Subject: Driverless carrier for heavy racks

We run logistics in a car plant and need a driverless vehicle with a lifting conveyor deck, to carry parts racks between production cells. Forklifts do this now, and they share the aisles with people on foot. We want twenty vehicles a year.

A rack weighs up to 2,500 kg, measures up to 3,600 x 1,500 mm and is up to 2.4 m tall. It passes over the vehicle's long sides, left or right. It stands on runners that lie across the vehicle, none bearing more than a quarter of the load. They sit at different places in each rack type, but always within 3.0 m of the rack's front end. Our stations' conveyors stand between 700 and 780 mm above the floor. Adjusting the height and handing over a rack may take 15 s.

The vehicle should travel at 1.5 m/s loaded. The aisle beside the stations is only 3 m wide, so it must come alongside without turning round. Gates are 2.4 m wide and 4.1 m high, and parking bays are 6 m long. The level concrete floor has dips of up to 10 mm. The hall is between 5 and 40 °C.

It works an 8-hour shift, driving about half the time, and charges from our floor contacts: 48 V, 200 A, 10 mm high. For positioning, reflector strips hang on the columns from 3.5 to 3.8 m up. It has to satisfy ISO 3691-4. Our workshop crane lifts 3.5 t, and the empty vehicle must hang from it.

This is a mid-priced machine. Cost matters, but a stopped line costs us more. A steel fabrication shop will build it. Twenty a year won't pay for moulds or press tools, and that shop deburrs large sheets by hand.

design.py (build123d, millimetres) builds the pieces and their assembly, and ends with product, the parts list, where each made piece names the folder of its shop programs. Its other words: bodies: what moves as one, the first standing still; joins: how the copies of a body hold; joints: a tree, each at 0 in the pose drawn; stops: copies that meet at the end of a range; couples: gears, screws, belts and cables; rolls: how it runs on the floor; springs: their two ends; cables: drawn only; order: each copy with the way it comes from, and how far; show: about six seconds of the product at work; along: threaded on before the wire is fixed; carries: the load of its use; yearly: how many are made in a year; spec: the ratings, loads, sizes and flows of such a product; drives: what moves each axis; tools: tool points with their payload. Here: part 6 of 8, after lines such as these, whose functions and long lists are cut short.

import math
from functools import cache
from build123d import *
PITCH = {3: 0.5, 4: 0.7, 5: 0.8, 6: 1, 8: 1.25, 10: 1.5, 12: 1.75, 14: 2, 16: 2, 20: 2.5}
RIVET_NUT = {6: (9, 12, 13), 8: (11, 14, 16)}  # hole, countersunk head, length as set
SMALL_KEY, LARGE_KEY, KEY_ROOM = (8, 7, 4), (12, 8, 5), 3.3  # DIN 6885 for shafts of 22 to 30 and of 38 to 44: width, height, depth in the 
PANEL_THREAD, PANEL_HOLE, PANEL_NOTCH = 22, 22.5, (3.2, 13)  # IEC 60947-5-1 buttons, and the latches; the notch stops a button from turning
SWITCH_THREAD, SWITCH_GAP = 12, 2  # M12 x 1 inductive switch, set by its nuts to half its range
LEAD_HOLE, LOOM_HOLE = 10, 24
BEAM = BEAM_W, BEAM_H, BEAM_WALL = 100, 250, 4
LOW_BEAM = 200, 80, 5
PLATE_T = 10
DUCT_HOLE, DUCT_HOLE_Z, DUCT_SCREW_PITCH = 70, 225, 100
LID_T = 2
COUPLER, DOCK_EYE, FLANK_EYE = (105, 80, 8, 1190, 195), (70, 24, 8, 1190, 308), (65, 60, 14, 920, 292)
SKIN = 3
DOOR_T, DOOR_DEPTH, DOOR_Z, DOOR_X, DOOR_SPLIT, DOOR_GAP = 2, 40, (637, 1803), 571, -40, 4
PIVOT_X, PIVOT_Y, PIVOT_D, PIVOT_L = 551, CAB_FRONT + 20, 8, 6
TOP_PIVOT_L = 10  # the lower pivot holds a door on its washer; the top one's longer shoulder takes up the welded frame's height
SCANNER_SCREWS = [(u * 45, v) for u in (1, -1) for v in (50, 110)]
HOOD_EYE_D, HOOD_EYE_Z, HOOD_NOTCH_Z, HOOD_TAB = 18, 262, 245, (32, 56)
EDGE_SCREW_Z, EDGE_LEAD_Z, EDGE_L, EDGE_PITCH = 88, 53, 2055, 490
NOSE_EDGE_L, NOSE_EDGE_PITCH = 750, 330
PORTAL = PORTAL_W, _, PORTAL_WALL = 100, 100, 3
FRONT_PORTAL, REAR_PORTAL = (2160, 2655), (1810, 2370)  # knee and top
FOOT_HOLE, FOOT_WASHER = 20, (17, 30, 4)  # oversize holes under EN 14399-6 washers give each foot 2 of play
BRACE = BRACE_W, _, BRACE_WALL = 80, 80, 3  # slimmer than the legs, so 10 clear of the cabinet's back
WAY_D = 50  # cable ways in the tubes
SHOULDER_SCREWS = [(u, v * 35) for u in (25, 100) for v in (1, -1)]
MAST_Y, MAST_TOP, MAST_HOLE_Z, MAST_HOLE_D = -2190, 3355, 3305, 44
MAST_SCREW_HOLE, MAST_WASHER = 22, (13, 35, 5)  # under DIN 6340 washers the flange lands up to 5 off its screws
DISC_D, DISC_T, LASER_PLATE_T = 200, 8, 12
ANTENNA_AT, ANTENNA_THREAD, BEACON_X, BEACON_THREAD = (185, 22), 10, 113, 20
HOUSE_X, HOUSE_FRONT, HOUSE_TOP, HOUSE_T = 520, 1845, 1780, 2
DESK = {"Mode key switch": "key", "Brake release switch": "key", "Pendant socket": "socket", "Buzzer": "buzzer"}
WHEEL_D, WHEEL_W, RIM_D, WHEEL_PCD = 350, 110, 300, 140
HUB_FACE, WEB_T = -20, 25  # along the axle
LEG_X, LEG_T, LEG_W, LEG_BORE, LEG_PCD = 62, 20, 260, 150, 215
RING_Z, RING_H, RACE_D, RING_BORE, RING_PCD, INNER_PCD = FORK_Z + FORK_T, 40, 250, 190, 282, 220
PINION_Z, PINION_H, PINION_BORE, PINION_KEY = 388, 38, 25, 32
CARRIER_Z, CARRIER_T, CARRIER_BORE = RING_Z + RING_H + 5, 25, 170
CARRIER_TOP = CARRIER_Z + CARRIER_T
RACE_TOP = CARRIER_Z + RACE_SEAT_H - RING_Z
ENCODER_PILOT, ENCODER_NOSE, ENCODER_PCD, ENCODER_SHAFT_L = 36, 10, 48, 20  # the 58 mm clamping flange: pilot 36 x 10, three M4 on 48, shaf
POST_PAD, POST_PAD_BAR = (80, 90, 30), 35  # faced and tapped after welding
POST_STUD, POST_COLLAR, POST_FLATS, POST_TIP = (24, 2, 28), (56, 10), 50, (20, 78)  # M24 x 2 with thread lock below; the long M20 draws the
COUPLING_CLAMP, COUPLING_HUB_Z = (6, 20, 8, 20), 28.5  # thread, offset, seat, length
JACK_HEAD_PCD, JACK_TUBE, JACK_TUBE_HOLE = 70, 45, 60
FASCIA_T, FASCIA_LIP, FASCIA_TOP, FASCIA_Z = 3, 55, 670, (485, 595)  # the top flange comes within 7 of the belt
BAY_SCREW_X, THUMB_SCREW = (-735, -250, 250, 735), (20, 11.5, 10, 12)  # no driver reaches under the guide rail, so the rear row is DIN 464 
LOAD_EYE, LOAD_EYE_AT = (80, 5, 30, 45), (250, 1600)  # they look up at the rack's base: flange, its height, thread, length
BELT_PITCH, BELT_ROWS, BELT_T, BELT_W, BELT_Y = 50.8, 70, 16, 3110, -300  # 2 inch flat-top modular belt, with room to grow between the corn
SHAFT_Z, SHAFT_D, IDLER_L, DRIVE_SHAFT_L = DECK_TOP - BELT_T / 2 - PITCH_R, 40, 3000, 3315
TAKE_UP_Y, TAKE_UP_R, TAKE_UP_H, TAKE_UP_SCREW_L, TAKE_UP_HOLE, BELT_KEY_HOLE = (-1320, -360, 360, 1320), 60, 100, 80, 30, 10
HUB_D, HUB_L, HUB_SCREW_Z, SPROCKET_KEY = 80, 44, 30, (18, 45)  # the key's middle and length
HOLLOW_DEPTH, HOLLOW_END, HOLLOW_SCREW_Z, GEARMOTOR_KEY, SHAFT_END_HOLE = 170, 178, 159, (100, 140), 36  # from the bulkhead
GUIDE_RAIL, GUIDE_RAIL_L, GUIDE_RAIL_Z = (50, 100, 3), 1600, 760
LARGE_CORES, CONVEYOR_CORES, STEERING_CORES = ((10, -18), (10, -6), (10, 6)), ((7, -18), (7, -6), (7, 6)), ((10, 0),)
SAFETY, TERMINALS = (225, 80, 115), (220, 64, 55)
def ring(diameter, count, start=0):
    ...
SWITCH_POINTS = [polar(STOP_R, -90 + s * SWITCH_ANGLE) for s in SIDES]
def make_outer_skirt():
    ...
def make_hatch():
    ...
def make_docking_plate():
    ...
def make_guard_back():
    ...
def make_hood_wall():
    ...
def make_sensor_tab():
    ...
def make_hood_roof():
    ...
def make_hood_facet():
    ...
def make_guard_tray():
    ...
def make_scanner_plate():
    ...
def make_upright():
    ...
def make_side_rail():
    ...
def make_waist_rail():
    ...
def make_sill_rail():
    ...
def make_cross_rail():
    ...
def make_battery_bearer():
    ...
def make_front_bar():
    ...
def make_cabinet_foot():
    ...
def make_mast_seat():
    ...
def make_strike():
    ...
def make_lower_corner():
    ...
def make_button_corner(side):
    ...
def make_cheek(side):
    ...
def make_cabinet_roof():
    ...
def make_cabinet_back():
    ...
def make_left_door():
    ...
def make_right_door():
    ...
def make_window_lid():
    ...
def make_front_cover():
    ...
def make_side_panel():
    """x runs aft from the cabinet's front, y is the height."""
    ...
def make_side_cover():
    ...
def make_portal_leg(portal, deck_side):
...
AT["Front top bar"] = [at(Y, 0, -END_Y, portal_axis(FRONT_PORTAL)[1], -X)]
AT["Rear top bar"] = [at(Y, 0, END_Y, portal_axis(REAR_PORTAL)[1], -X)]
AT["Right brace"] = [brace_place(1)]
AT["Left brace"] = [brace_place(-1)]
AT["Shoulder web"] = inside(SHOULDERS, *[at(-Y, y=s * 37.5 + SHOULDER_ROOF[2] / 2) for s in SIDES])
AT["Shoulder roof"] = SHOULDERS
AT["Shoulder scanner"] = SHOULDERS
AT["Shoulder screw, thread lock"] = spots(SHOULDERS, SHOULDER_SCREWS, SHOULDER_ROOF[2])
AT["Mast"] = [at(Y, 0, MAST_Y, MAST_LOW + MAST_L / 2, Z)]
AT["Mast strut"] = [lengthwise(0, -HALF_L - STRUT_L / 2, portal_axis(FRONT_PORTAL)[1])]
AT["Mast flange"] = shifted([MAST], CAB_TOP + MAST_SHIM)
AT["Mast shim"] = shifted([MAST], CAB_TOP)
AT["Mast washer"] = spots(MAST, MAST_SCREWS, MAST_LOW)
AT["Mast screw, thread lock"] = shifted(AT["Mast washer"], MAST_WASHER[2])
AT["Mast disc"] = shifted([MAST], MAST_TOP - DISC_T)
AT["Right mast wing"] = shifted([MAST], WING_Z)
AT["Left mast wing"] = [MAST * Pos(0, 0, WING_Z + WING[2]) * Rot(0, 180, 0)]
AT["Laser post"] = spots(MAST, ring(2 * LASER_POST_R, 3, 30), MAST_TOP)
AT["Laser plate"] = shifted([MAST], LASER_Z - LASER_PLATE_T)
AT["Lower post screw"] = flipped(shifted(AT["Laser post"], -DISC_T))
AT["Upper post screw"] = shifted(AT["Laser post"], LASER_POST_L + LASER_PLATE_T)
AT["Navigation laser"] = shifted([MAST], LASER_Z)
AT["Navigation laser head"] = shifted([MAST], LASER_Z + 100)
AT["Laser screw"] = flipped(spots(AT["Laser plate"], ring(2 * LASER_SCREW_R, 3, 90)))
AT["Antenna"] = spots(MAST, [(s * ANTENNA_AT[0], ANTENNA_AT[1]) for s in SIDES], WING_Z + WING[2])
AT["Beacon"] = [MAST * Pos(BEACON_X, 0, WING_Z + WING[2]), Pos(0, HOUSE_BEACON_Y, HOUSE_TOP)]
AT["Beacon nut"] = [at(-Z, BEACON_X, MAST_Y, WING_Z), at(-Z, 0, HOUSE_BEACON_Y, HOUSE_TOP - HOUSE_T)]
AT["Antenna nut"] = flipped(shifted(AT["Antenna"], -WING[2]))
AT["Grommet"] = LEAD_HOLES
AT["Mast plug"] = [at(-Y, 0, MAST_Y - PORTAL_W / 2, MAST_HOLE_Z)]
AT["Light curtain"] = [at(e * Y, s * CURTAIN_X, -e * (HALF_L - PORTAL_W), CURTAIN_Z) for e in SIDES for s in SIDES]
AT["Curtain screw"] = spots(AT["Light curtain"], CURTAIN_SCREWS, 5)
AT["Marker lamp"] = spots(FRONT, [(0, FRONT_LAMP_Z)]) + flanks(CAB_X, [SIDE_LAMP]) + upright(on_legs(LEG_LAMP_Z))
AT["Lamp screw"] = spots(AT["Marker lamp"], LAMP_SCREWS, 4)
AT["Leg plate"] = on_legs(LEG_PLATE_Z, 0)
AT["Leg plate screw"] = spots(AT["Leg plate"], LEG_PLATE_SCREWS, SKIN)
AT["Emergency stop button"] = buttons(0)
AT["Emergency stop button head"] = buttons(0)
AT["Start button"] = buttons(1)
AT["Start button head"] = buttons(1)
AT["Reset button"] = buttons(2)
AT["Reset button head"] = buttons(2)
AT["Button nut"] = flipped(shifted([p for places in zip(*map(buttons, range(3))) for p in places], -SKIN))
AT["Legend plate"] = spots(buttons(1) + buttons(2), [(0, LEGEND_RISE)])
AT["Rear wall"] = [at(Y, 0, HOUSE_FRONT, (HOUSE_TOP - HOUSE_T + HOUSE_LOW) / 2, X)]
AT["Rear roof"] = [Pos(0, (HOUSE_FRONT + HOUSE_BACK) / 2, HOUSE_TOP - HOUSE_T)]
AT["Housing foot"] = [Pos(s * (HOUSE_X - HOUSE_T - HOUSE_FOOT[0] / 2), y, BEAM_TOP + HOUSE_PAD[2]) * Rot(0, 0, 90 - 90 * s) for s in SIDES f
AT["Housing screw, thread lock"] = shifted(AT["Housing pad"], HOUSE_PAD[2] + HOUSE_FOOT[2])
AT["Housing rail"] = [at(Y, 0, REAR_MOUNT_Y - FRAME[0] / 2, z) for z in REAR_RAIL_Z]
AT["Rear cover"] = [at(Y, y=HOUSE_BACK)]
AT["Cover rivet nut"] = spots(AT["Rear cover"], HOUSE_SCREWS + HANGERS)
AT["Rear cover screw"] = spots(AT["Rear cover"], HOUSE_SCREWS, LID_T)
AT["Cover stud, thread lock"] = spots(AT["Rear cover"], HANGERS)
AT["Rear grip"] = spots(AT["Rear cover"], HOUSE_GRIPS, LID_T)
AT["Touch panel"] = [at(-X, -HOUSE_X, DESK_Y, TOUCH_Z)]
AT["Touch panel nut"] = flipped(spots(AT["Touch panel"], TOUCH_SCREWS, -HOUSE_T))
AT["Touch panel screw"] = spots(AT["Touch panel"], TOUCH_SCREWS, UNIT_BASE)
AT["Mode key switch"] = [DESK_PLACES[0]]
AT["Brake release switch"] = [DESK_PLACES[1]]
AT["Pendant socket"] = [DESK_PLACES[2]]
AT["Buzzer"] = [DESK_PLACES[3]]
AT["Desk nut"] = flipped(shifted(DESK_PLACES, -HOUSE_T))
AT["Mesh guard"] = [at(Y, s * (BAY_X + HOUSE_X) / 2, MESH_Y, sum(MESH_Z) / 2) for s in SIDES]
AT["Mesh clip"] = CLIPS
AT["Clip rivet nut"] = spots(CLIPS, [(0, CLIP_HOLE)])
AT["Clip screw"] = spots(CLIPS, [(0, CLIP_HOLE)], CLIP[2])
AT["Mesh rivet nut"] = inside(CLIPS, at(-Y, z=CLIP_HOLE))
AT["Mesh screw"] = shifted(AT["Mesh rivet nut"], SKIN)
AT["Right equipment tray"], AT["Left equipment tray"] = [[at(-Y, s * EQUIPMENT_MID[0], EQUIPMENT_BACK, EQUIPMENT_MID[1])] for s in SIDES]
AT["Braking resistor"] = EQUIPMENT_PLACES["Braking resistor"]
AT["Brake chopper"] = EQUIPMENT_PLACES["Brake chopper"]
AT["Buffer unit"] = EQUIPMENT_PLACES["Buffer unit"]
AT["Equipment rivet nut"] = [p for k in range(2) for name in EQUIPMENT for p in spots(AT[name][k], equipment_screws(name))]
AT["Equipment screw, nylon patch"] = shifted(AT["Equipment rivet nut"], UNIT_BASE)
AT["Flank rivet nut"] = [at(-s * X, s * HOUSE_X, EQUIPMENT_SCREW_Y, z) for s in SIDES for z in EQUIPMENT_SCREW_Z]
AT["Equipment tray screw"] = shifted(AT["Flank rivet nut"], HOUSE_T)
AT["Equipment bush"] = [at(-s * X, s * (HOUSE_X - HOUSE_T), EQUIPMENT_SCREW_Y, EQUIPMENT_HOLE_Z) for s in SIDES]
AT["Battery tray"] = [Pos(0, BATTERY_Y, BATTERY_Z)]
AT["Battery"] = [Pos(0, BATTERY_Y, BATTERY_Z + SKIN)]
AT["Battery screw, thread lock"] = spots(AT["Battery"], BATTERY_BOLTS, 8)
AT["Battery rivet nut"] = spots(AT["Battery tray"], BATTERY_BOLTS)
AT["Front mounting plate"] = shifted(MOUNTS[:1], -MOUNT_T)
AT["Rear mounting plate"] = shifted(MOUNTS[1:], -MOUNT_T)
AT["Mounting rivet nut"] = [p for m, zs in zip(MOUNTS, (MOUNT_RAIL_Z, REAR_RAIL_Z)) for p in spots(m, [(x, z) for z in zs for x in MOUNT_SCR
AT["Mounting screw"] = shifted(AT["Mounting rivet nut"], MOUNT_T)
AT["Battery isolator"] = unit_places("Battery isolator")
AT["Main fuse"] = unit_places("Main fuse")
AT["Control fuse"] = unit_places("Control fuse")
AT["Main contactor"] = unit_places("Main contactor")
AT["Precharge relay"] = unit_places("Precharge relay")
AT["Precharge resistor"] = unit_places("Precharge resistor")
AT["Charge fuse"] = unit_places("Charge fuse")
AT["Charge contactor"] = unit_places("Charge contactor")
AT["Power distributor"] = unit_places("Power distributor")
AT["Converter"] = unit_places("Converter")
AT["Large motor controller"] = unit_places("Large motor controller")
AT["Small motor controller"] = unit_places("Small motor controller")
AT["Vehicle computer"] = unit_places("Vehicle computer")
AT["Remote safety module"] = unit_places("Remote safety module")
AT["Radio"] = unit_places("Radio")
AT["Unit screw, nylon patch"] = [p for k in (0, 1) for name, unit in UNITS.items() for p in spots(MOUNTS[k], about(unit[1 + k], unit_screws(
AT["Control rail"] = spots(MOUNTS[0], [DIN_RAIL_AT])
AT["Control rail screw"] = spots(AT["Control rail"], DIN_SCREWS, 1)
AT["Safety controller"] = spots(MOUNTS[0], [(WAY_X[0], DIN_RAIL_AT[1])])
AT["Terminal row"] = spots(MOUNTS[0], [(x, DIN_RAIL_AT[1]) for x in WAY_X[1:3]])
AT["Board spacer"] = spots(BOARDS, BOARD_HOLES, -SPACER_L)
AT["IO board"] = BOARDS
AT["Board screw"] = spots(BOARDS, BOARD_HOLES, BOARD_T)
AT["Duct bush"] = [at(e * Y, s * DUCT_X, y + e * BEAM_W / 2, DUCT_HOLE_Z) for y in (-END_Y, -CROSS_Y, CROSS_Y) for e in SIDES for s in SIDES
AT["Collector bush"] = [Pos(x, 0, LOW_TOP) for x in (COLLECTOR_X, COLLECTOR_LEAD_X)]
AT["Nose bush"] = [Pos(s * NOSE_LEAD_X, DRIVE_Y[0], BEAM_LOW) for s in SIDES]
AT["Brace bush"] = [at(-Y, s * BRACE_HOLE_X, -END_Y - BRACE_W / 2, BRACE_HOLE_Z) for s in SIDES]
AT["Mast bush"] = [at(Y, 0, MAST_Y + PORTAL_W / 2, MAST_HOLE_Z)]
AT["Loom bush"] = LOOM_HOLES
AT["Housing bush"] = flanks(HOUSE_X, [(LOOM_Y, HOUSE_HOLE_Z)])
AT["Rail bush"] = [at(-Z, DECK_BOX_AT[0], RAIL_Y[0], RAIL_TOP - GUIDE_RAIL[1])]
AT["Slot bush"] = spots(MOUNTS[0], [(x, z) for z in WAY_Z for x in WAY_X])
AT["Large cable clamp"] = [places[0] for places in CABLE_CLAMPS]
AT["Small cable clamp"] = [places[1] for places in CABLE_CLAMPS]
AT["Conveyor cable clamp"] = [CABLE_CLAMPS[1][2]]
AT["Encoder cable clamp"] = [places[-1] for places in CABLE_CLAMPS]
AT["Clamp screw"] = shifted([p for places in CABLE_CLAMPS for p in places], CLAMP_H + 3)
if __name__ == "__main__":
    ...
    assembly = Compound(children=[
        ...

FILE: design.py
        *[place * make_hole_plug(TAKE_UP_HOLE, FASCIA_T) for place in AT["Fascia plug"]],  # Fascia plug
        *[place * make_button_screw(10, 12) for place in AT["Girder screw, thread lock"]],  # Girder screw, thread lock
        *[place * make_button_screw(5, 12) for place in AT["Fascia screw, thread lock"]],  # Fascia screw, thread lock
        *[place * make_guide_rail(True) for place in AT["Front guide rail"]],  # Front guide rail
        *[place * make_guide_rail(False) for place in AT["Rear guide rail"]],  # Rear guide rail
        *[place * make_rail_cap() for place in AT["Guide rail cap"]],  # Guide rail cap
        *[place * make_rail_post() for place in AT["Rail post"]],  # Rail post
        *[place * make_cap_screw(10, 30) for place in AT["Rail screw"]],  # Rail screw
        *[place * make_photocell() for place in AT["Photocell"]],  # Photocell
        *[place * make_button_screw(4, 10) for place in AT["Photocell screw"]],  # Photocell screw
        *[place * make_reflector_bracket() for place in AT["Reflector bracket"]],  # Reflector bracket
        *[place * make_button_screw(4, 8) for place in AT["Reflector screw"]],  # Reflector screw
        *[place * make_reflector() for place in AT["Reflector"]],  # Reflector
        *[place * make_deck_box() for place in AT["Deck sensor box"]],  # Deck sensor box
        *[place * make_button_screw(5, 12) for place in AT["Sensor box screw"]],  # Sensor box screw
        *[place * make_cabinet_foot() for place in AT["Cabinet foot"]],  # Cabinet foot
        *[place * make_cap_screw(10, 20) for place in AT["Cabinet screw, thread lock"]],  # Cabinet screw, thread lock
        *[place * make_upright() for place in AT["Upright"]],  # Upright
        *[place * make_side_rail() for place in AT["Side rail"]],  # Side rail
        *[place * make_waist_rail() for place in AT["Waist rail"]],  # Waist rail
        *[place * make_sill_rail() for place in AT["Sill rail"]],  # Sill rail
        *[place * make_cross_rail() for place in AT["Cross rail"]],  # Cross rail
        *[place * make_battery_bearer() for place in AT["Battery bearer"]],  # Battery bearer
        *[place * make_mast_seat() for place in AT["Mast seat"]],  # Mast seat
        *[place * make_lower_corner() for place in AT["Lower corner"]],  # Lower corner
        *[place * make_button_corner(1) for place in AT["Right button corner"]],  # Right button corner
        *[place * make_button_corner(-1) for place in AT["Left button corner"]],  # Left button corner
        *[place * make_cheek(1) for place in AT["Right cheek"]],  # Right cheek
        *[place * make_cheek(-1) for place in AT["Left cheek"]],  # Left cheek
        *[place * make_front_bar() for place in AT["Front bar"]],  # Front bar
        *[place * make_strike() for place in AT["Strike"]],  # Strike
        *[place * make_cabinet_back() for place in AT["Cabinet back"]],  # Cabinet back
        *[place * make_cabinet_roof() for place in AT["Cabinet roof"]],  # Cabinet roof
        *[place * make_roof_fan() for place in AT["Roof fan"]],  # Roof fan
        *[place * make_rivet_nut(6) for place in AT["Fan rivet nut"]],  # Fan rivet nut
        *[place * make_button_screw(6, 20) for place in AT["Fan screw"]],  # Fan screw
        *[place * make_left_door() for place in AT["Left door"]],  # Left door
        *[place * make_right_door() for place in AT["Right door"]],  # Right door
        *[place * make_shoulder_screw(PIVOT_L, 11) for place in AT["Door pivot"]],  # Door pivot
        *[place * make_shoulder_screw(TOP_PIVOT_L, 11) for place in AT["Top door pivot"]],  # Top door pivot
        *[place * make_ring(PIVOT_D + 0.3, 16, DOOR_GAP) for place in AT["Door washer"]],  # Door washer
        *[place * make_window_lid() for place in AT["Window lid"]],  # Window lid
        *[place * make_clinch_nut() for place in AT["Window nut"]],  # Window nut
        *[place * make_button_screw(4, 6) for place in AT["Window screw"]],  # Window screw
        *[place * make_latch_housing() for place in AT["Door latch"]],  # Door latch
        *[place * make_latch_cam() for place in AT["Door latch cam"]],  # Door latch cam
        *[place * make_nut(PANEL_THREAD, 27, 3) for place in AT["Door latch nut"]],  # Door latch nut
        *[place * make_front_cover() for place in AT["Front cover"]],  # Front cover
        *[place * make_outer_skirt() for place in AT["Outer skirt"]],  # Outer skirt
        *[place * make_button_screw(6, 12) for place in AT["Front screw"]],  # Front screw
        *[place * make_side_panel() for place in AT["Side panel"]],  # Side panel

        *[place * make_side_cover() for place in AT["Side cover"]],  # Side cover
        *[place * make_rivet_nut(6) for place in AT["Panel rivet nut"]],  # Panel rivet nut
        *[place * make_button_screw(6, 16) for place in AT["Panel screw"]],  # Panel screw
        *[place * make_latch_housing() for place in AT["Panel latch"]],  # Panel latch
        *[place * make_latch_cam() for place in AT["Panel latch cam"]],  # Panel latch cam
        *[place * make_nut(PANEL_THREAD, 27, 3) for place in AT["Panel latch nut"]],  # Panel latch nut
        *[place * make_grip(SKIN) for place in AT["Recessed grip"]],  # Recessed grip
        *[place * make_guard_back() for place in AT["Guard back"]],  # Guard back
        *[place * make_hood_wall() for place in AT["Hood wall"]],  # Hood wall
        *[place * make_sensor_tab() for place in AT["Sensor tab"]],  # Sensor tab
        *[place * make_hood_roof() for place in AT["Hood roof"]],  # Hood roof
        *[place * make_hood_facet() for place in AT["Hood facet"]],  # Hood facet
        *[place * make_guard_tray() for place in AT["Guard tray"]],  # Guard tray
        *[place * make_rivet_nut(6) for place in AT["Tray rivet nut"]],  # Tray rivet nut
        *[place * make_button_screw(6, 16) for place in AT["Tray screw"]],  # Tray screw
        *[place * make_button_screw(6, 12) for place in AT["Guard screw"]],  # Guard screw
        *[place * make_floor_scanner() for place in AT["Safety scanner"]],  # Safety scanner
        *[place * make_button_screw(6, 12) for place in AT["Scanner screw"]],  # Scanner screw
        *[place * make_hood_eye() for place in AT["Hood sensor"]],  # Hood sensor
        *[place * make_nut(HOOD_EYE_D, 24, 4) for place in AT["Hood sensor nut"]],  # Hood sensor nut
        *[place * make_scanner_plate() for place in AT["Scanner plate"]],  # Scanner plate
        *[place * make_sunk_screw(6, 16) for place in AT["Rear scanner screw"]],  # Rear scanner screw
        *[place * make_rivet_nut(8) for place in AT["Scanner rivet nut"]],  # Scanner rivet nut
        *[place * make_cap_screw(8, 25) for place in AT["Scanner plate screw"]],  # Scanner plate screw
        *[place * make_edge_rail(EDGE_L, 5, EDGE_PITCH) for place in AT["Side edge rail"]],  # Side edge rail
        *[place * make_edge_rubber(EDGE_L) for place in AT["Side safety edge"]],  # Side safety edge
        *[place * make_edge_rail(NOSE_EDGE_L, 3, NOSE_EDGE_PITCH) for place in AT["Nose edge rail"]],  # Nose edge rail
        *[place * make_edge_rubber(NOSE_EDGE_L) for place in AT["Nose safety edge"]],  # Nose safety edge
        *[place * make_button_screw(6, 10) for place in AT["Edge screw"]],  # Edge screw
        *[place * make_hatch() for place in AT["Service hatch"]],  # Service hatch
        *[place * make_docking_plate() for place in AT["Docking plate"]],  # Docking plate
        *[place * make_button_screw(4, 6) for place in AT["Flank screw"]],  # Flank screw
        *[place * make_flank_sensor(*COUPLER[:3]) for place in AT["Data coupler"]],  # Data coupler
        *[place * make_flank_sensor(*DOCK_EYE[:3]) for place in AT["Docking sensor"]],  # Docking sensor
        *[place * make_flank_sensor(*FLANK_EYE[:3]) for place in AT["Station sensor"]],  # Station sensor
        *[place * make_button_screw(4, 8) for place in AT["Sensor screw"]],  # Sensor screw
        *[place * make_portal_foot() for place in AT["Portal foot"]],  # Portal foot
        *[place * make_ring(*FOOT_WASHER) for place in AT["Portal washer"]],  # Portal washer
        *[place * make_cap_screw(16, 35) for place in AT["Portal screw, thread lock"]],  # Portal screw, thread lock
        *[place * make_gusset() for place in AT["Gusset"]],  # Gusset
        *[place * make_portal_leg(FRONT_PORTAL, 1) for place in AT["Front right leg"]],  # Front right leg
        *[place * make_portal_leg(FRONT_PORTAL, -1) for place in AT["Front left leg"]],  # Front left leg
        *[place * make_portal_leg(REAR_PORTAL, -1) for place in AT["Rear right leg"]],  # Rear right leg
        *[place * make_portal_leg(REAR_PORTAL, 1) for place in AT["Rear left leg"]],  # Rear left leg
        *[place * make_shoulder(FRONT_PORTAL) for place in AT["Front shoulder"]],  # Front shoulder
        *[place * make_shoulder(REAR_PORTAL) for place in AT["Rear shoulder"]],  # Rear shoulder
        *[place * make_top_bar(FRONT_PORTAL) for place in AT["Front top bar"]],  # Front top bar
        *[place * make_top_bar(REAR_PORTAL) for place in AT["Rear top bar"]],  # Rear top bar
        *[place * make_brace(1) for place in AT["Right brace"]],  # Right brace
        *[place * make_brace(-1) for place in AT["Left brace"]],  # Left brace
        *[place * make_shoulder_web() for place in AT["Shoulder web"]],  # Shoulder web
        *[place * make_shoulder_roof() for place in AT["Shoulder roof"]],  # Shoulder roof
        *[place * make_shoulder_scanner() for place in AT["Shoulder scanner"]],  # Shoulder scanner
        *[place * make_button_screw(5, 12) for place in AT["Shoulder screw, thread lock"]],  # Shoulder screw, thread lock
        *[place * make_mast() for place in AT["Mast"]],  # Mast
        *[place * make_mast_strut() for place in AT["Mast strut"]],  # Mast strut
        *[place * make_mast_flange() for place in AT["Mast flange"]],  # Mast flange
        *[place * make_mast_shim() for place in AT["Mast shim"]],  # Mast shim
        *[place * make_ring(*MAST_WASHER) for place in AT["Mast washer"]],  # Mast washer
        *[place * make_cap_screw(12, 40) for place in AT["Mast screw, thread lock"]],  # Mast screw, thread lock
        *[place * make_mast_disc(DISC_T) for place in AT["Mast disc"]],  # Mast disc
        *[place * make_mast_wing(True) for place in AT["Right mast wing"]],  # Right mast wing
        *[place * make_mast_wing(False) for place in AT["Left mast wing"]],  # Left mast wing
        *[place * make_laser_post() for place in AT["Laser post"]],  # Laser post
        *[place * make_mast_disc(LASER_PLATE_T, True) for place in AT["Laser plate"]],  # Laser plate
        *[place * make_cap_screw(6, 20) for place in AT["Lower post screw"]],  # Lower post screw
        *[place * make_cap_screw(6, 20) for place in AT["Upper post screw"]],  # Upper post screw
        *[place * make_laser_body() for place in AT["Navigation laser"]],  # Navigation laser
        *[place * make_laser_head() for place in AT["Navigation laser head"]],  # Navigation laser head
        *[place * make_cap_screw(6, 20) for place in AT["Laser screw"]],  # Laser screw
        *[place * make_antenna() for place in AT["Antenna"]],  # Antenna
        *[place * make_beacon() for place in AT["Beacon"]],  # Beacon
        *[place * make_nut(BEACON_THREAD, 24, 3) for place in AT["Beacon nut"]],  # Beacon nut
        *[place * make_nut(ANTENNA_THREAD, 14, 3) for place in AT["Antenna nut"]],  # Antenna nut
        *[place * make_grommet() for place in AT["Grommet"]],  # Grommet
        *[place * make_hole_plug(MAST_HOLE_D, PORTAL_WALL) for place in AT["Mast plug"]],  # Mast plug
        *[place * make_light_curtain() for place in AT["Light curtain"]],  # Light curtain
        *[place * make_button_screw(4, 10) for place in AT["Curtain screw"]],  # Curtain screw
        *[place * make_marker_lamp() for place in AT["Marker lamp"]],  # Marker lamp
        *[place * make_button_screw(3, 8) for place in AT["Lamp screw"]],  # Lamp screw
        *[place * make_leg_plate() for place in AT["Leg plate"]],  # Leg plate
        *[place * make_button_screw(4, 8) for place in AT["Leg plate screw"]],  # Leg plate screw
        *[place * make_stop_body() for place in AT["Emergency stop button"]],  # Emergency stop button
        *[place * make_stop_head() for place in AT["Emergency stop button head"]],  # Emergency stop button head
        *[place * make_button_body() for place in AT["Start button"]],  # Start button
        *[place * make_button_cap() for place in AT["Start button head"]],  # Start button head
        *[place * make_button_body() for place in AT["Reset button"]],  # Reset button
        *[place * make_button_cap() for place in AT["Reset button head"]],  # Reset button head
        *[place * make_nut(PANEL_THREAD, 27, 3) for place in AT["Button nut"]],  # Button nut
        *[place * make_legend_plate() for place in AT["Legend plate"]],  # Legend plate
        *[place * make_rear_wall() for place in AT["Rear wall"]],  # Rear wall
        *[place * make_rear_roof() for place in AT["Rear roof"]],  # Rear roof
        *[place * make_housing_foot() for place in AT["Housing foot"]],  # Housing foot
        *[place * make_cap_screw(10, 20) for place in AT["Housing screw, thread lock"]],  # Housing screw, thread lock
        *[place * make_housing_rail() for place in AT["Housing rail"]],  # Housing rail
        *[place * make_rear_cover() for place in AT["Rear cover"]],  # Rear cover
        *[place * make_rivet_nut(6) for place in AT["Cover rivet nut"]],  # Cover rivet nut
        *[place * make_button_screw(6, 16) for place in AT["Rear cover screw"]],  # Rear cover screw
        *[place * make_shoulder_screw(LID_T + 1, 14) for place in AT["Cover stud, thread lock"]],  # Cover stud, thread lock
        *[place * make_grip(LID_T) for place in AT["Rear grip"]],  # Rear grip
        *[place * make_touch_panel() for place in AT["Touch panel"]],  # Touch panel
        *[place * make_clinch_nut() for place in AT["Touch panel nut"]],  # Touch panel nut
        *[place * make_button_screw(4, 10) for place in AT["Touch panel screw"]],  # Touch panel screw
        *[place * make_panel_part(DESK["Mode key switch"]) for place in AT["Mode key switch"]],  # Mode key switch
        *[place * make_panel_part(DESK["Brake release switch"]) for place in AT["Brake release switch"]],  # Brake release switch
        *[place * make_panel_part(DESK["Pendant socket"]) for place in AT["Pendant socket"]],  # Pendant socket
        *[place * make_panel_part(DESK["Buzzer"]) for place in AT["Buzzer"]],  # Buzzer
        *[place * make_nut(PANEL_THREAD, 27, 3) for place in AT["Desk nut"]],  # Desk nut
        *[place * make_mesh_guard() for place in AT["Mesh guard"]],  # Mesh guard
        *[place * make_mesh_clip() for place in AT["Mesh clip"]],  # Mesh clip
        *[place * make_rivet_nut(6) for place in AT["Clip rivet nut"]],  # Clip rivet nut
        *[place * make_button_screw(6, 16) for place in AT["Clip screw"]],  # Clip screw
        *[place * make_rivet_nut(6) for place in AT["Mesh rivet nut"]],  # Mesh rivet nut
        *[place * make_button_screw(6, 16) for place in AT["Mesh screw"]],  # Mesh screw
        *[place * make_equipment_tray(1) for place in AT["Right equipment tray"]],  # Right equipment tray
        *[place * make_equipment_tray(-1) for place in AT["Left equipment tray"]],  # Left equipment tray
        *[place * make_equipment("Braking resistor", fins=9) for place in AT["Braking resistor"]],  # Braking resistor
        *[place * make_equipment("Brake chopper", fins=5) for place in AT["Brake chopper"]],  # Brake chopper
        *[place * make_equipment("Buffer unit") for place in AT["Buffer unit"]],  # Buffer unit
        *[place * make_rivet_nut(6) for place in AT["Equipment rivet nut"]],  # Equipment rivet nut
        *[place * make_button_screw(6, 20) for place in AT["Equipment screw, nylon patch"]],  # Equipment screw, nylon patch
        *[place * make_rivet_nut(6) for place in AT["Flank rivet nut"]],  # Flank rivet nut
        *[place * make_button_screw(6, 16) for place in AT["Equipment tray screw"]],  # Equipment tray screw
        *[place * make_cable_bush(LOOM_HOLE, HOUSE_T) for place in AT["Equipment bush"]],  # Equipment bush
        *[place * make_battery_tray() for place in AT["Battery tray"]],  # Battery tray
        *[place * make_battery() for place in AT["Battery"]],  # Battery
        *[place * make_cap_screw(8, 30) for place in AT["Battery screw, thread lock"]],  # Battery screw, thread lock
        *[place * make_rivet_nut(8) for place in AT["Battery rivet nut"]],  # Battery rivet nut
        *[place * make_mounting_plate(False) for place in AT["Front mounting plate"]],  # Front mounting plate
        *[place * make_mounting_plate(True) for place in AT["Rear mounting plate"]],  # Rear mounting plate
        *[place * make_rivet_nut(6) for place in AT["Mounting rivet nut"]],  # Mounting rivet nut
        *[place * make_button_screw(6, 25) for place in AT["Mounting screw"]],  # Mounting screw
        *[place * make_isolator() for place in AT["Battery isolator"]],  # Battery isolator
        *[place * make_studded_unit("Main fuse", 1) for place in AT["Main fuse"]],  # Main fuse
        *[place * make_studded_unit("Control fuse", 1) for place in AT["Control fuse"]],  # Control fuse
        *[place * make_studded_unit("Main contactor", 2) for place in AT["Main contactor"]],  # Main contactor
        *[place * make_studded_unit("Precharge relay", 2) for place in AT["Precharge relay"]],  # Precharge relay
        *[place * make_resistor() for place in AT["Precharge resistor"]],  # Precharge resistor
        *[place * make_studded_unit("Charge fuse", 1) for place in AT["Charge fuse"]],  # Charge fuse
        *[place * make_studded_unit("Charge contactor", 2) for place in AT["Charge contactor"]],  # Charge contactor
        *[place * make_studded_unit("Power distributor", 6) for place in AT["Power distributor"]],  # Power distributor
        *[place * make_finned_unit("Converter") for place in AT["Converter"]],  # Converter
        *[place * make_finned_unit("Large motor controller") for place in AT["Large motor controller"]],  # Large motor controller
        *[place * make_finned_unit("Small motor controller") for place in AT["Small motor controller"]],  # Small motor controller
        *[place * make_finned_unit("Vehicle computer") for place in AT["Vehicle computer"]],  # Vehicle computer
        *[place * make_faced_unit("Remote safety module") for place in AT["Remote safety module"]],  # Remote safety module
        *[place * make_faced_unit("Radio") for place in AT["Radio"]],  # Radio
        *[place * make_button_screw(5, 12) for place in AT["Unit screw, nylon patch"]],  # Unit screw, nylon patch
        *[place * make_din_rail() for place in AT["Control rail"]],  # Control rail
        *[place * make_button_screw(5, 8) for place in AT["Control rail screw"]],  # Control rail screw
        *[place * make_rail_unit(*SAFETY, 10) for place in AT["Safety controller"]],  # Safety controller
        *[place * make_rail_unit(*TERMINALS, 18) for place in AT["Terminal row"]],  # Terminal row
        *[place * make_spacer_standoff() for place in AT["Board spacer"]],  # Board spacer
        *[place * make_io_board() for place in AT["IO board"]],  # IO board
        *[place * make_cap_screw(3, 6) for place in AT["Board screw"]],  # Board screw
        *[place * make_cable_bush(DUCT_HOLE, BEAM_WALL) for place in AT["Duct bush"]],  # Duct bush
        *[place * make_cable_bush(WAY_D, LOW_BEAM[2]) for place in AT["Collector bush"]],  # Collector bush
        *[place * make_cable_bush(LOOM_HOLE, PLATE_T) for place in AT["Nose bush"]],  # Nose bush
        *[place * make_cable_bush(WAY_D, BRACE_WALL) for place in AT["Brace bush"]],  # Brace bush
        *[place * make_cable_bush(MAST_HOLE_D, PORTAL_WALL) for place in AT["Mast bush"]],  # Mast bush
        *[place * make_cable_bush(LOOM_HOLE, PORTAL_WALL) for place in AT["Loom bush"]],  # Loom bush
        *[place * make_cable_bush(LOOM_HOLE, HOUSE_T) for place in AT["Housing bush"]],  # Housing bush
        *[place * make_cable_bush(LOOM_HOLE, GUIDE_RAIL[2]) for place in AT["Rail bush"]],  # Rail bush
        *[place * make_slot_bush() for place in AT["Slot bush"]],  # Slot bush
        *[place * make_cable_clamp(LARGE_CORES) for place in AT["Large cable clamp"]],  # Large cable clamp
        *[place * make_cable_clamp(STEERING_CORES) for place in AT["Small cable clamp"]],  # Small cable clamp
        *[place * make_cable_clamp(CONVEYOR_CORES) for place in AT["Conveyor cable clamp"]],  # Conveyor cable clamp
        *[place * make_cable_clamp(()) for place in AT["Encoder cable clamp"]],  # Encoder cable clamp
        *[place * make_cap_screw(4, 35) for place in AT["Clamp screw"]],  # Clamp screw
    ])


# ---------------------------------------------------------------- what the pieces are
S355, S235, DC01, C45 = "structural steel S355", "mild steel S235", "steel DC01", "steel C45"
GALVANISED, ALUMINIUM = "galvanised steel DX51D", "aluminium 6061-T6"
YELLOW, BLACK, GREY, BLUE = "#f0dc28 paint", "#1e2024 paint", "#70767c paint", "#28508c paint"
ZINC, BLACKENED, TREAD = "zinc steel", "blackened steel", "#b4641e plastic"

CASTOR = "heavy twin-wheel swivel castor, 2 x 200 x 65 polyurethane, plate 175 x 140, 2500 kg"
SLEWING_RING = "sealed four-point slewing ring bearing, 190 x 328 x 47, outer gear module 4, 80 teeth"
COLLECTOR = "lowering charging collector, 2 poles, 48 V 200 A, with self-locking 24 V actuator 150 N, stroke 50, end switches, and a signal for pressure on the contacts"
REDUCER = "planetary wheel reducer 27:1, 700 N m, with taper roller bearings for 2000 kg, oil bath and lip seal"
TRACTION = "traction servo motor 48 V 3 kW 3000 rpm, with 24 V spring brake 20 N m and a safety encoder with two outputs"
WHEEL = "polyurethane drive wheel 350 x 110 on a cast-iron centre, 2500 kg"
STEERING = "planetary servo gearmotor 48 V 750 W 3000 rpm, 90:1, with encoder"
ENCODER = "absolute multi-turn safety encoder 58 mm, clamping flange, shaft 10 x 20, CANopen Safety, PL d, 24 V"
SWITCH = "inductive proximity switch M12 x 1, 24 V, range 4 mm"
BUSH = "wrapped composite bush 40 x 44 x 40"
JACK = "worm gearbox screw jack 25 kN, 6:1, 45 between centres, self-locking lead screw Tr 30 x 6 keyed against turning, with safety nut, stop collar and a floating head that rocks 2 degrees"
BEVEL = "bevel gearbox 1:1 with through shaft, 50 N m"
LIFT_MOTOR = "double-ended servo motor 48 V 3 kW 1200 rpm, with 24 V spring brake 30 N m and multi-turn encoder"
COUPLING = "jaw coupling size 24, 55 x 78, slit clamping hubs 20 x 20 that hold 46 N m"
JACK_COUPLING = "jaw coupling size 24, 55 x 78, slit clamping hubs 20 x 16 that hold 37 N m"
GUIDE_BUSH = "rubber-mounted plain bush 40 x 70 x 40, PTFE-lined, 2 kN per mm across, tilts 3 degrees"
BEARING = "sealed insert ball bearing 40 mm in a three-bolt cast flange bracket, UCFB208, 29 kN"
IDLER = "ball-bearing idler sprocket for 50.8 modular belt, 10 teeth, on a sealed insert bearing 40 mm, 29 kN"
CONVEYOR_MOTOR = "bevel geared servo motor 48 V 1.5 kW 2500 rpm, 85:1, 600 N m gear with keyed 40 mm hollow shaft and rubber-bushed torque arm, with 24 V spring brake 5 N m and encoder"
LATCH = "quarter-turn latch M22 x 1.5, square key, grip adjustable 35 to 50"
SIDE_EDGE = "pressure-sensitive safety edge 46 x 50 on its aluminium rail, 2055 long"
NOSE_EDGE = "pressure-sensitive safety edge 46 x 50 on its aluminium rail, 750 long"
LASER = "navigation laser scanner, 360 degrees, 24 V, Ethernet"
STOP = "compact emergency stop button 22 mm, 40 mm head over a yellow collar, twist release, 2 NC"
START = "compact push button 22 mm, green, 1 NO"
RESET = "compact push button 22 mm, red, 1 NC"


def made(folder, material, finish, **more):
    return {"folder": folder, "material": material, "finish": finish, **more}


def bought(name, finish, grams, material, **more):
    return {"bought": name, "finish": finish, "grams": grams, "material": material, **more}


def standard(name, finish=ZINC):
    return {"bought": name, "finish": finish}


def rivet_nut(d, walls):
    length = RIVET_NUT[d][2]
    return bought(f"blind rivet nut M{d}, countersunk head, sheet {walls}, steel", ZINC, d * d / 10, "steel", threads=tapped(d, [(0, 0)], d - length, -length))


def panel_nut(d, pitch, flats, high):
    return bought(f"thin panel nut M{d}x{pitch}, hexagon {flats}, {high} thick, brass", "nickel", round((0.866 * flats**2 - 0.785 * d**2) * high * 0.0085, 1), "brass", threads=tapped(d, [(0, 0)], 0, high, pitch))


def cable_bush(d, wall):
    return bought(f"snap-in cable bush, hole {d}, wall {wall}", "black plastic", round(d / 8), "PA6")


def tapped(d, points, start, end, pitch=None):
    return [{"male": False, "d": d, "pitch": pitch or PITCH[d], "from": [u, v, start], "to": [u, v, end]} for u, v in points]


def stud(d, pitch, start, end):
    return [{"male": True, "d": d, "pitch": pitch, "from": [0, 0, start], "to": [0, 0, end]}]


def clamp_threads(clamp, *zs):
    thread, offset, seat, length = clamp
    return [{"male": False, "d": thread, "pitch": PITCH[thread], "from": [offset, -0.75, z], "to": [offset, seat - length - 3, z]} for z in zs]


BUTTON_THREAD = stud(PANEL_THREAD, 1.5, -2, -14)
GRUB_THREADS = [{"male": False, "d": 6, "pitch": PITCH[6], "from": list(p.position), "to": list((p * Pos(0, 0, -6)).position)} for p in grub_seats()]
HUB_THREAD = [{"male": False, "d": 8, "pitch": PITCH[8], "from": [HUB_D / 2, 0, HUB_SCREW_Z], "to": [SHAFT_D / 2 + KEY_ROOM, 0, HUB_SCREW_Z]}]
HOLLOW_THREAD = [{"male": False, "d": 6, "pitch": PITCH[6], "from": [30, 0, HOLLOW_SCREW_Z], "to": [SHAFT_D / 2 + KEY_ROOM, 0, HOLLOW_SCREW_Z]}]

PIECES = {
    # chassis
    "Right side beam": made("right_side_beam", S355, YELLOW),
    "Left side beam": made("left_side_beam", S355, YELLOW),
    "Front beam": made("front_beam", S355, YELLOW),
    "Corner beam": made("corner_beam", S355, YELLOW),
    "Cross beam": made("cross_beam", S355, YELLOW),
    "Pocket beam": made("pocket_beam", S355, YELLOW),
    "Nose beam": made("nose_beam", S355, YELLOW),
    "Tail beam": made("tail_beam", S355, YELLOW),
    "Jack beam": made("jack_beam", S355, YELLOW),
    "Motor beam": made("motor_beam", S355, YELLOW),
    "Castor seat": made("castor_seat", S355, YELLOW),
    "Jack pad": made("jack_pad", S355, YELLOW),
    "Bevel pad": made("bevel_pad", S355, YELLOW),
    "Motor pad": made("motor_pad", S355, YELLOW),
    "Post pad": made("post_pad", S355, YELLOW, threads=tapped(POST_STUD[0], [(0, 0)], POST_PAD[2], 0, POST_STUD[1])),
    "Portal pad": made("portal_pad", S355, YELLOW),
    "Housing pad": made("housing_pad", S355, YELLOW),
    "Nose plate": made("nose_plate", S355, YELLOW),
    "Bumper plate": made("bumper_plate", S355, YELLOW),
    "Tail plate": made("tail_plate", S355, YELLOW),
    "Edge angle": made("edge_angle", S235, YELLOW),
    "Nose bar": made("nose_bar", S355, YELLOW),
    "Inner skirt": made("inner_skirt", S235, YELLOW),
    "Hoist bar": made("hoist_bar", S355, YELLOW),
    "Nose jacking block": made("nose_jacking_block", S355, YELLOW),
    "Tail jacking block": made("tail_jacking_block", S355, YELLOW),
    "Lead tray": made("lead_tray", S235, YELLOW),
    # castors, ducts and collector
    "Castor plate": bought(CASTOR, ZINC, 3500, "steel"),
    "Castor fork": bought(CASTOR, ZINC, 4700, "steel"),
    "Castor wheel": bought(CASTOR, TREAD, 5500, "polyurethane on cast iron"),
    "Castor bolt, thread lock": standard("ISO4017 M16x30"),
    "Cable duct": made("cable_duct", GALVANISED, ZINC),
    "Duct screw": standard("ISO7380 M5x8"),
    "Charging collector": bought(COLLECTOR, "black plastic", 1700, "PA6"),
    "Collector shoe": bought(COLLECTOR, "copper", 1900, "PA6 with copper contacts"),
    "Collector rivet nut": rivet_nut(8, "3.5-6"),
    "Collector screw, thread lock": standard("ISO4762 M8x30"),
    # drive units
    "Fork plate": made("fork_plate", S355, GREY),
    "Fork leg": made("fork_leg", S355, GREY),
    "Fork rib": made("fork_rib", S355, GREY),
    "Flag washer": standard("ISO7089 M16"),
    "Steering flag, thread lock": standard("ISO4017 M16x30"),
    "Cable liner": made("cable_liner", "PA12", "white plastic"),
    "Liner screw, nylon patch": standard("ISO7380 M5x12"),
    "Fork cable clamp": bought("cable clamp for three of 10 and two of 7", "black plastic", 45, "PA6"),
    "Fork clamp screw, nylon patch": standard("ISO4762 M4x30"),
    "Slewing ring gear": bought(SLEWING_RING, "steel", 9000, "alloy steel 42CrMo4"),
    "Slewing ring race": bought(SLEWING_RING, "bright steel", 6200, "alloy steel 42CrMo4", threads=tapped(10, ring(INNER_PCD, 8, 22.5), RACE_TOP, RACE_TOP - 26)),
    "Ring screw": standard("ISO4762 M10x45"),
    "Wheel reducer housing": bought(REDUCER, BLUE, 11000, "ductile iron", threads=tapped(10, ring(LEG_PCD, 8), LEG_X, LEG_X - 15)),
    "Wheel reducer output": bought(REDUCER, "steel", 6500, "steel", threads=tapped(12, ring(WHEEL_PCD, 8), HUB_FACE, 4.5)),
    "Wheel reducer sun": bought(REDUCER, "steel", 240, "steel"),
    "Reducer screw": standard("ISO4762 M10x35"),
    "Traction motor": bought(TRACTION, BLACK, 13000, "aluminium, iron and copper"),
    "Traction rotor": bought(TRACTION, "steel", 6500, "steel"),
    "Traction brake": bought(TRACTION, ZINC, 3500, "steel"),
    "Traction encoder": bought(TRACTION, "aluminium", 200, "aluminium"),
    "Motor key": bought("parallel key DIN6885 A 8 x 7 x 20, steel C45", "steel", 8, "steel"),
    "Motor screw": standard("ISO4762 M10x30"),
    "Drive tyre": bought(WHEEL, TREAD, 3300, "polyurethane"),
    "Wheel centre": bought(WHEEL, GREY, 18000, "cast iron"),
    "Wheel screw": standard("ISO4762 M12x45"),
    "Drive carrier": made("drive_carrier", S355, GREY, threads=tapped(SWITCH_THREAD, SWITCH_POINTS, CARRIER_T, 0, 1)),
    "Race screw": standard("ISO4762 M10x45"),
    "Steering stop": made("steering_stop", C45, BLACKENED),
    "Stop screw, thread lock": standard("ISO4762 M16x50"),
    "Steering gearmotor": bought(STEERING, BLACK, 8500, "aluminium, iron and copper"),
    "Steering output": bought(STEERING, "steel", 500, "steel", threads=tapped(8, [(0, 0)], PINION_Z + 1 - CARRIER_TOP, PINION_Z + 23 - CARRIER_TOP)),
    "Gearmotor screw": standard("ISO4762 M8x25"),
    "Pinion key": bought("parallel key DIN6885 A 8 x 7 x 32, steel C45", "steel", 13, "steel"),
    "Steering pinion": made("steering_pinion", "case-hardening steel 16MnCr5", "steel"),
    "Pinion washer": bought("shaft end washer 9 x 36 x 4", ZINC, 30, "steel"),
    "Pinion screw, thread lock": standard("ISO4762 M8x16"),
    "Steering encoder": bought(ENCODER, "aluminium", 380, "aluminium", threads=tapped(4, ring(ENCODER_PCD, 3), 0, 9)),
    "Encoder shaft": bought(ENCODER, "steel", 30, "steel"),
    "Encoder screw": standard("ISO4762 M4x12"),
    "Feedback pinion": made("feedback_pinion", "acetal (POM)", "white plastic"),
    "Feedback set screw, thread lock": standard("ISO4026 M4x10"),
    "Steering limit switch": bought(SWITCH, "nickel", 45, "brass", threads=stud(SWITCH_THREAD, 1, 0, 72)),
    "Steering switch nut": panel_nut(SWITCH_THREAD, 1, 17, 4),
    "Guide sleeve": made("guide_sleeve", C45, BLACKENED),
    "Sleeve bolt, thread lock": standard("ISO4017 M8x35"),
    "Sleeve bush": bought(BUSH, "bronze", 80, "steel, bronze and PTFE"),
    "Suspension post": made("suspension_post", "alloy steel 42CrMo4", "chrome", threads=stud(POST_STUD[0], POST_STUD[1], -4, -POST_STUD[2])),
    "Suspension spring": made("suspension_spring", "spring steel", "red paint"),
    "Spring cap": made("spring_cap", C45, BLACKENED),
    "Spring nut": standard("ISO7040 M20"),
    # lift
    "Jack housing": bought(JACK, BLUE, 6800, "ductile iron"),
    "Jack worm": bought(JACK, "steel", 450, "steel"),
    "Jack wheel": bought(JACK, "bronze", 980, "bronze"),
    "Jack spindle": bought(JACK, "steel", 1600, "steel"),
    "Jack head": bought(JACK, BLACKENED, 830, "steel", threads=tapped(8, ring(JACK_HEAD_PCD, 4, 45), 0, -15)),
    "Jack foot screw": standard("ISO4762 M10x25"),
    "Bevel box": bought(BEVEL, BLUE, 7000, "cast iron"),
    "Bevel output": bought(BEVEL, "steel", 1000, "steel"),
    "Bevel input": bought(BEVEL, "steel", 680, "steel"),
    "Bevel box screw": standard("ISO4762 M10x25"),
    "Lift motor": bought(LIFT_MOTOR, BLACK, 19000, "aluminium, iron and copper"),
    "Lift rotor": bought(LIFT_MOTOR, "steel", 9000, "steel"),
    "Lift motor screw": standard("ISO4762 M10x25"),
    "Long shaft": made("long_shaft", C45, BLACKENED),
    "Cross shaft": made("cross_shaft", C45, BLACKENED),
    "Long coupling": bought(COUPLING, "aluminium", 360, "aluminium", threads=clamp_threads(COUPLING_CLAMP, COUPLING_HUB_Z, -COUPLING_HUB_Z)),
    "Long coupling screw": standard("ISO4762 M6x20"),
    "Cross coupling": bought(COUPLING, "aluminium", 360, "aluminium", threads=clamp_threads(COUPLING_CLAMP, COUPLING_HUB_Z, -COUPLING_HUB_Z)),
    "Jack coupling": bought(JACK_COUPLING, "aluminium", 370, "aluminium", threads=clamp_threads(COUPLING_CLAMP, COUPLING_HUB_Z, -COUPLING_HUB_Z)),
    "Cross coupling screw": standard("ISO4762 M6x20"),
    "Guide housing": made("guide_housing", C45, BLACKENED),
    "Guide bush": bought(GUIDE_BUSH, BLACKENED, 360, "steel sleeves, bonded elastomer and PTFE"),
    "Guide screw": standard("ISO4762 M8x25"),
    "Limit bracket": made("limit_bracket", GALVANISED, ZINC),
    "Limit screw, thread lock": standard("ISO7380 M5x8"),
    "Lift limit switch": bought(SWITCH, "nickel", 45, "brass", threads=stud(SWITCH_THREAD, 1, 0, 72)),
    "Lift switch nut": panel_nut(SWITCH_THREAD, 1, 17, 4),
    # lift frame
    "Lift frame side": made("lift_frame_side", S355, BLACK),
    "Lift frame end": made("lift_frame_end", S355, BLACK),
    "Lift frame cross": made("lift_frame_cross", S355, BLACK),
    "Return cross": made("return_cross", S355, BLACK),
    "Lift frame cap": made("lift_frame_cap", S235, BLACK),
    "Deck pad": made("deck_pad", S355, BLACK),
    "Limit vane": made("limit_vane", S355, BLACK),
    "Guide post": made("guide_post", "alloy steel 42CrMo4", "chrome"),
    "Guide post screw, thread lock": standard("ISO4762 M16x40"),
    "Jack head screw, thread lock": standard("ISO4762 M8x25"),
    "Return rail": made("return_rail", "HDPE", "green plastic"),
    "Return rail screw, thread lock": standard("ISO10642 M4x10"),
    # conveyor
    "Front deck wall": made("front_deck_wall", S355, BLACK),
    "Rear deck wall": made("rear_deck_wall", S355, BLACK),
    "Wall foot": made("wall_foot", S355, BLACK),
    "Bulkhead": made("bulkhead", S355, BLACK),
    "Spine": made("spine", S355, BLACK),
    "Outer spine": made("outer_spine", S355, BLACK),
    "Bay tie": made("bay_tie", S235, BLACK),
    "Bed rail": made("bed_rail", S355, BLACK),
    "Shaft bearer": made("shaft_bearer", S355, BLACK),
    "Take-up frame": made("take_up_frame", S355, BLACK),
    "Tension block": made("tension_block", S355, BLACK),
    "Deck screw, thread lock": standard("ISO4762 M10x20"),
    "Foot washer": standard("ISO7089 M10"),
    "Foot screw, thread lock": standard("ISO4762 M10x25"),
    "Wear rail": made("wear_rail", "HDPE", "green plastic"),
    "Wear rail screw, thread lock": standard("ISO10642 M4x10"),
    "Drive shaft": bought("keyed shaft C45 h9, 40 with DIN6885 keyway 12, cut to 3315, centre hole DIN332 M12", "steel", 31100, C45,
                          threads=tapped(12, [(0, 0)], DRIVE_SHAFT_L, DRIVE_SHAFT_L - SHAFT_END_HOLE)),
    "Idler shaft": made("idler_shaft", C45, "bright steel"),
    "Sprocket": bought("sprocket for 50.8 modular belt, 10 teeth of PA6 on a steel hub, bored 40 H7 with keyway 12 and M8 set screw hole", "white plastic", 2000, "steel and PA6", threads=HUB_THREAD),
    "Sprocket key": bought("parallel key DIN6885 A 12 x 8 x 45, steel C45", "steel", 32, "steel"),
    "Sprocket set screw, thread lock": standard("ISO4026 M8x16", BLACKENED),
    "Flange bearing housing": bought(BEARING, "green paint", 1400, "cast iron"),
    "Flange bearing ring": bought(BEARING, "bright steel", 380, "bearing steel 100Cr6", threads=GRUB_THREADS),
    "Idler sprocket": bought(IDLER, "white plastic", 800, "steel and PA6"),
    "Idler ring": bought(IDLER, "bright steel", 380, "bearing steel 100Cr6", threads=GRUB_THREADS),
    "Take-up screw, nylon patch": standard("ISO4026 M12x80", BLACKENED),
    "Bearing grub screw": standard("ISO4026 M6x6", BLACKENED),
    "Bearing washer": standard("ISO7089 M10"),
    "Bearing bolt, thread lock": standard("ISO4017 M10x30"),
    "Plate belt": bought(f"flat-top modular plate belt, pitch 50.8, 16 thick, {BELT_W} wide, 70 rows on hinge rods, one with four 10 mm holes, antistatic, 30 kN per m", "#7a7d74 plastic", 150000, "acetal (POM)"),
    "Conveyor gearmotor": bought(CONVEYOR_MOTOR, BLUE, 30000, "cast iron, aluminium and copper"),
    "Conveyor hollow shaft": bought(CONVEYOR_MOTOR, "steel", 3100, "steel", threads=HOLLOW_THREAD),
    "Gearmotor key": bought("parallel key DIN6885 A 12 x 8 x 140, steel C45", "steel", 104, "steel"),
    "Key set screw, thread lock": standard("ISO4026 M6x6", BLACKENED),
    "Shaft end screw, thread lock": standard("ISO4762 M12x30"),
    "Torque arm bush": bought(CONVEYOR_MOTOR, BLACKENED, 50, "steel"),
    "Torque arm screw, thread lock": standard("ISO4762 M12x30"),
    "Bay cover": made("bay_cover", "aluminium 5052-H32", BLACK),
    "Bay cover screw": standard("ISO7380 M5x12"),
    "Thumb screw, nylon patch": bought("knurled thumb screw DIN464 M5 x 12, stainless", "stainless steel", 14, "stainless steel 303", threads=stud(5, PITCH[5], 0, -THUMB_SCREW[3])),
    "Skid plate": made("skid_plate", "stainless steel 304", "polished stainless steel"),
    "Skid screw, thread lock": standard("ISO10642 M4x10"),
    "Load sensor": bought("diffuse photocell M30 x 1.5 with a flat stainless flange, 24 V, range 150 mm", "stainless steel", 210, "stainless steel 303", threads=stud(LOAD_EYE[2], 1.5, 0, -LOAD_EYE[3])),
    "Load sensor nut": panel_nut(LOAD_EYE[2], 1.5, 36, 5),
    "Corner bracket": made("corner_bracket", S235, BLACK),
    "Corner screw, thread lock": standard("ISO4762 M10x20"),
    "Right fascia": made("right_fascia", S355, BLACK),
    "Left fascia": made("left_fascia", S355, BLACK),
    "Fascia plug": bought("snap-in hole plug 30, for a 3 mm wall", "black plastic", 3, "PA6"),
    "Girder screw, thread lock": standard("ISO7380 M10x12", BLACKENED),
    "Fascia screw, thread lock": standard("ISO7380 M5x12"),
    "Front guide rail": made("front_guide_rail", S355, BLACK),
    "Rear guide rail": made("rear_guide_rail", S355, BLACK),
    "Guide rail cap": made("guide_rail_cap", S235, BLACK),
    "Rail post": made("rail_post", S355, BLACK),
    "Rail screw": standard("ISO4762 M10x30"),
    "Photocell": bought("retro-reflective photocell, 24 V, range 6 m", "blue plastic", 60, "ABS"),
    "Photocell screw": standard("ISO7380 M4x10"),
    "Reflector bracket": made("reflector_bracket", GALVANISED, ZINC),
    "Reflector screw": standard("ISO7380 M4x8"),
    "Reflector": bought("self-adhesive prism reflector 76 x 56", "#a9b4c4 plastic", 25, "acrylic"),
    "Deck sensor box": bought("CAN sensor box, 8 x M12, 24 V", "grey plastic", 300, "PBT-GF30"),
    "Sensor box screw": standard("ISO7380 M5x12"),
    # cabinet
    "Cabinet foot": made("cabinet_foot", S355, YELLOW),
    "Cabinet screw, thread lock": standard("ISO4762 M10x20"),
    "Upright": made("upright", S235, YELLOW),
    "Side rail": made("side_rail", S235, YELLOW),
    "Waist rail": made("waist_rail", S235, YELLOW),
    "Sill rail": made("sill_rail", S235, YELLOW),
    "Cross rail": made("cross_rail", S235, YELLOW),
    "Battery bearer": made("battery_bearer", S235, YELLOW),
    "Mast seat": made("mast_seat", S355, YELLOW),
    "Lower corner": made("lower_corner", S235, YELLOW),
    "Right button corner": made("right_button_corner", S235, YELLOW),
    "Left button corner": made("left_button_corner", S235, YELLOW),
    "Right cheek": made("right_cheek", S235, YELLOW),
    "Left cheek": made("left_cheek", S235, YELLOW),
    "Front bar": made("front_bar", S235, YELLOW),
    "Strike": made("strike", S235, YELLOW),
    "Cabinet back": made("cabinet_back", S235, YELLOW),
    "Cabinet roof": made("cabinet_roof", S235, YELLOW),
    "Roof fan": bought("roof filter fan 24 V 12 W", "dark grey plastic", 900, "ABS"),
    "Fan rivet nut": rivet_nut(6, "1.5-4.5"),
    "Fan screw": standard("ISO7380 M6x20"),
    # doors and covers
    "Left door": made("left_door", S235, YELLOW),
    "Right door": made("right_door", S235, YELLOW),
    "Door pivot": bought("shoulder screw 8 x 6, M6, 12.9", BLACKENED, 9, "steel", threads=stud(6, 1, 0, -11)),
    "Top door pivot": bought("shoulder screw 8 x 10, M6, 12.9", BLACKENED, 11, "steel", threads=stud(6, 1, 0, -11)),
    "Door washer": bought("spacer washer 8.3 x 16 x 4, nylon", "black plastic", 1, "PA6"),
    "Window lid": made("window_lid", DC01, YELLOW),
    "Window nut": standard("CLINCH M4"),
    "Window screw": standard("ISO7380 M4x6", YELLOW),
    "Door latch": bought(LATCH, "black plastic", 30, "zinc", threads=stud(PANEL_THREAD, 1.5, 0, -18)),
    "Door latch cam": bought(LATCH, BLACKENED, 60, "steel"),
    "Door latch nut": panel_nut(PANEL_THREAD, 1.5, 27, 3),
    "Front cover": made("front_cover", S235, YELLOW),
    "Outer skirt": made("outer_skirt", S235, YELLOW),
    "Front screw": standard("ISO7380 M6x12"),
    "Side panel": made("side_panel", S235, YELLOW),
    "Side cover": made("side_cover", S235, YELLOW),
    "Panel rivet nut": rivet_nut(6, "1.5-4.5"),
    "Panel screw": standard("ISO7380 M6x16"),
    "Panel latch": bought(LATCH, "black plastic", 30, "zinc", threads=stud(PANEL_THREAD, 1.5, 0, -18)),
    "Panel latch cam": bought(LATCH, BLACKENED, 60, "steel"),
    "Panel latch nut": panel_nut(PANEL_THREAD, 1.5, 27, 3),
    "Recessed grip": bought("snap-in recessed grip 125 x 45, for 3 mm sheet", "black plastic", 30, "PA6"),
    # scanners and edges
    "Guard back": made("guard_back", S235, YELLOW),
    "Hood wall": made("hood_wall", S235, YELLOW),
    "Sensor tab": made("sensor_tab", S235, YELLOW),
    "Hood roof": made("hood_roof", S235, YELLOW),
    "Hood facet": made("hood_facet", S235, YELLOW),
    "Guard tray": made("guard_tray", S235, YELLOW),
    "Tray rivet nut": rivet_nut(6, "1.5-4.5"),
    "Tray screw": standard("ISO7380 M6x16"),
    "Guard screw": standard("ISO7380 M6x12"),
    "Safety scanner": bought("safety laser scanner, 24 V, 275 degrees, protective field 5.5 m", "black plastic", 2300, "aluminium and PC", threads=tapped(6, SCANNER_SCREWS, 0, 12)),
    "Scanner screw": standard("ISO7380 M6x12"),
    "Hood sensor": bought("ultrasonic sensor M18 x 1, 24 V", "nickel", 40, "brass", threads=stud(HOOD_EYE_D, 1, 0, -14)),
    "Hood sensor nut": panel_nut(HOOD_EYE_D, 1, 24, 4),
    "Scanner plate": made("scanner_plate", S235, YELLOW),
    "Rear scanner screw": standard("ISO10642 M6x16"),
    "Scanner rivet nut": rivet_nut(8, "3.5-6"),

    "Scanner plate screw": standard("ISO4762 M8x25"),
    "Side edge rail": bought(SIDE_EDGE, "aluminium", 1400, "aluminium 6063-T6"),
    "Side safety edge": bought(SIDE_EDGE, "black rubber", 1800, "rubber EPDM"),
    "Nose edge rail": bought(NOSE_EDGE, "aluminium", 510, "aluminium 6063-T6"),
    "Nose safety edge": bought(NOSE_EDGE, "black rubber", 660, "rubber EPDM"),
    "Edge screw": standard("ISO7380 M6x10"),
    "Service hatch": made("service_hatch", DC01, YELLOW),
    "Docking plate": made("docking_plate", DC01, YELLOW),
    "Flank screw": standard("ISO7380 M4x6", YELLOW),
    "Data coupler": bought("optical data coupler, 8 bit, 24 V", "black plastic", 110, "PC"),
    "Docking sensor": bought("flat photoelectric sensor, 24 V", "black plastic", 25, "PC"),
    "Station sensor": bought("laser distance sensor, 24 V", "#5b6b78 plastic", 80, "PC"),
    "Sensor screw": standard("ISO7380 M4x8", BLACKENED),
    # portals and mast
    "Portal foot": made("portal_foot", S355, YELLOW),
    "Portal washer": bought("hardened washer EN 14399-6 for M16, 17 x 30 x 4", ZINC, 15, "steel"),
    "Portal screw, thread lock": standard("ISO4762 M16x35"),
    "Gusset": made("gusset", S355, YELLOW),
    "Front right leg": made("front_right_leg", S355, YELLOW),
    "Front left leg": made("front_left_leg", S355, YELLOW),
    "Rear right leg": made("rear_right_leg", S355, YELLOW),
    "Rear left leg": made("rear_left_leg", S355, YELLOW),
    "Front shoulder": made("front_shoulder", S355, YELLOW),
    "Rear shoulder": made("rear_shoulder", S355, YELLOW),
    "Front top bar": made("front_top_bar", S355, YELLOW),
    "Rear top bar": made("rear_top_bar", S355, YELLOW),
    "Right brace": made("right_brace", S355, YELLOW),
    "Left brace": made("left_brace", S355, YELLOW),
    "Shoulder web": made("shoulder_web", S235, YELLOW),
    "Shoulder roof": made("shoulder_roof", S235, YELLOW),
    "Shoulder scanner": bought("safety laser scanner for the flank, 24 V, scans an upright plane, switched fields", "black plastic", 1200, "aluminium and PC", threads=tapped(5, SHOULDER_SCREWS, 0, -10)),
    "Shoulder screw, thread lock": standard("ISO7380 M5x12"),
    "Mast": made("mast", S355, YELLOW),
    "Mast strut": made("mast_strut", S355, YELLOW),
    "Mast flange": made("mast_flange", S355, YELLOW),
    "Mast shim": made("mast_shim", S235, YELLOW),
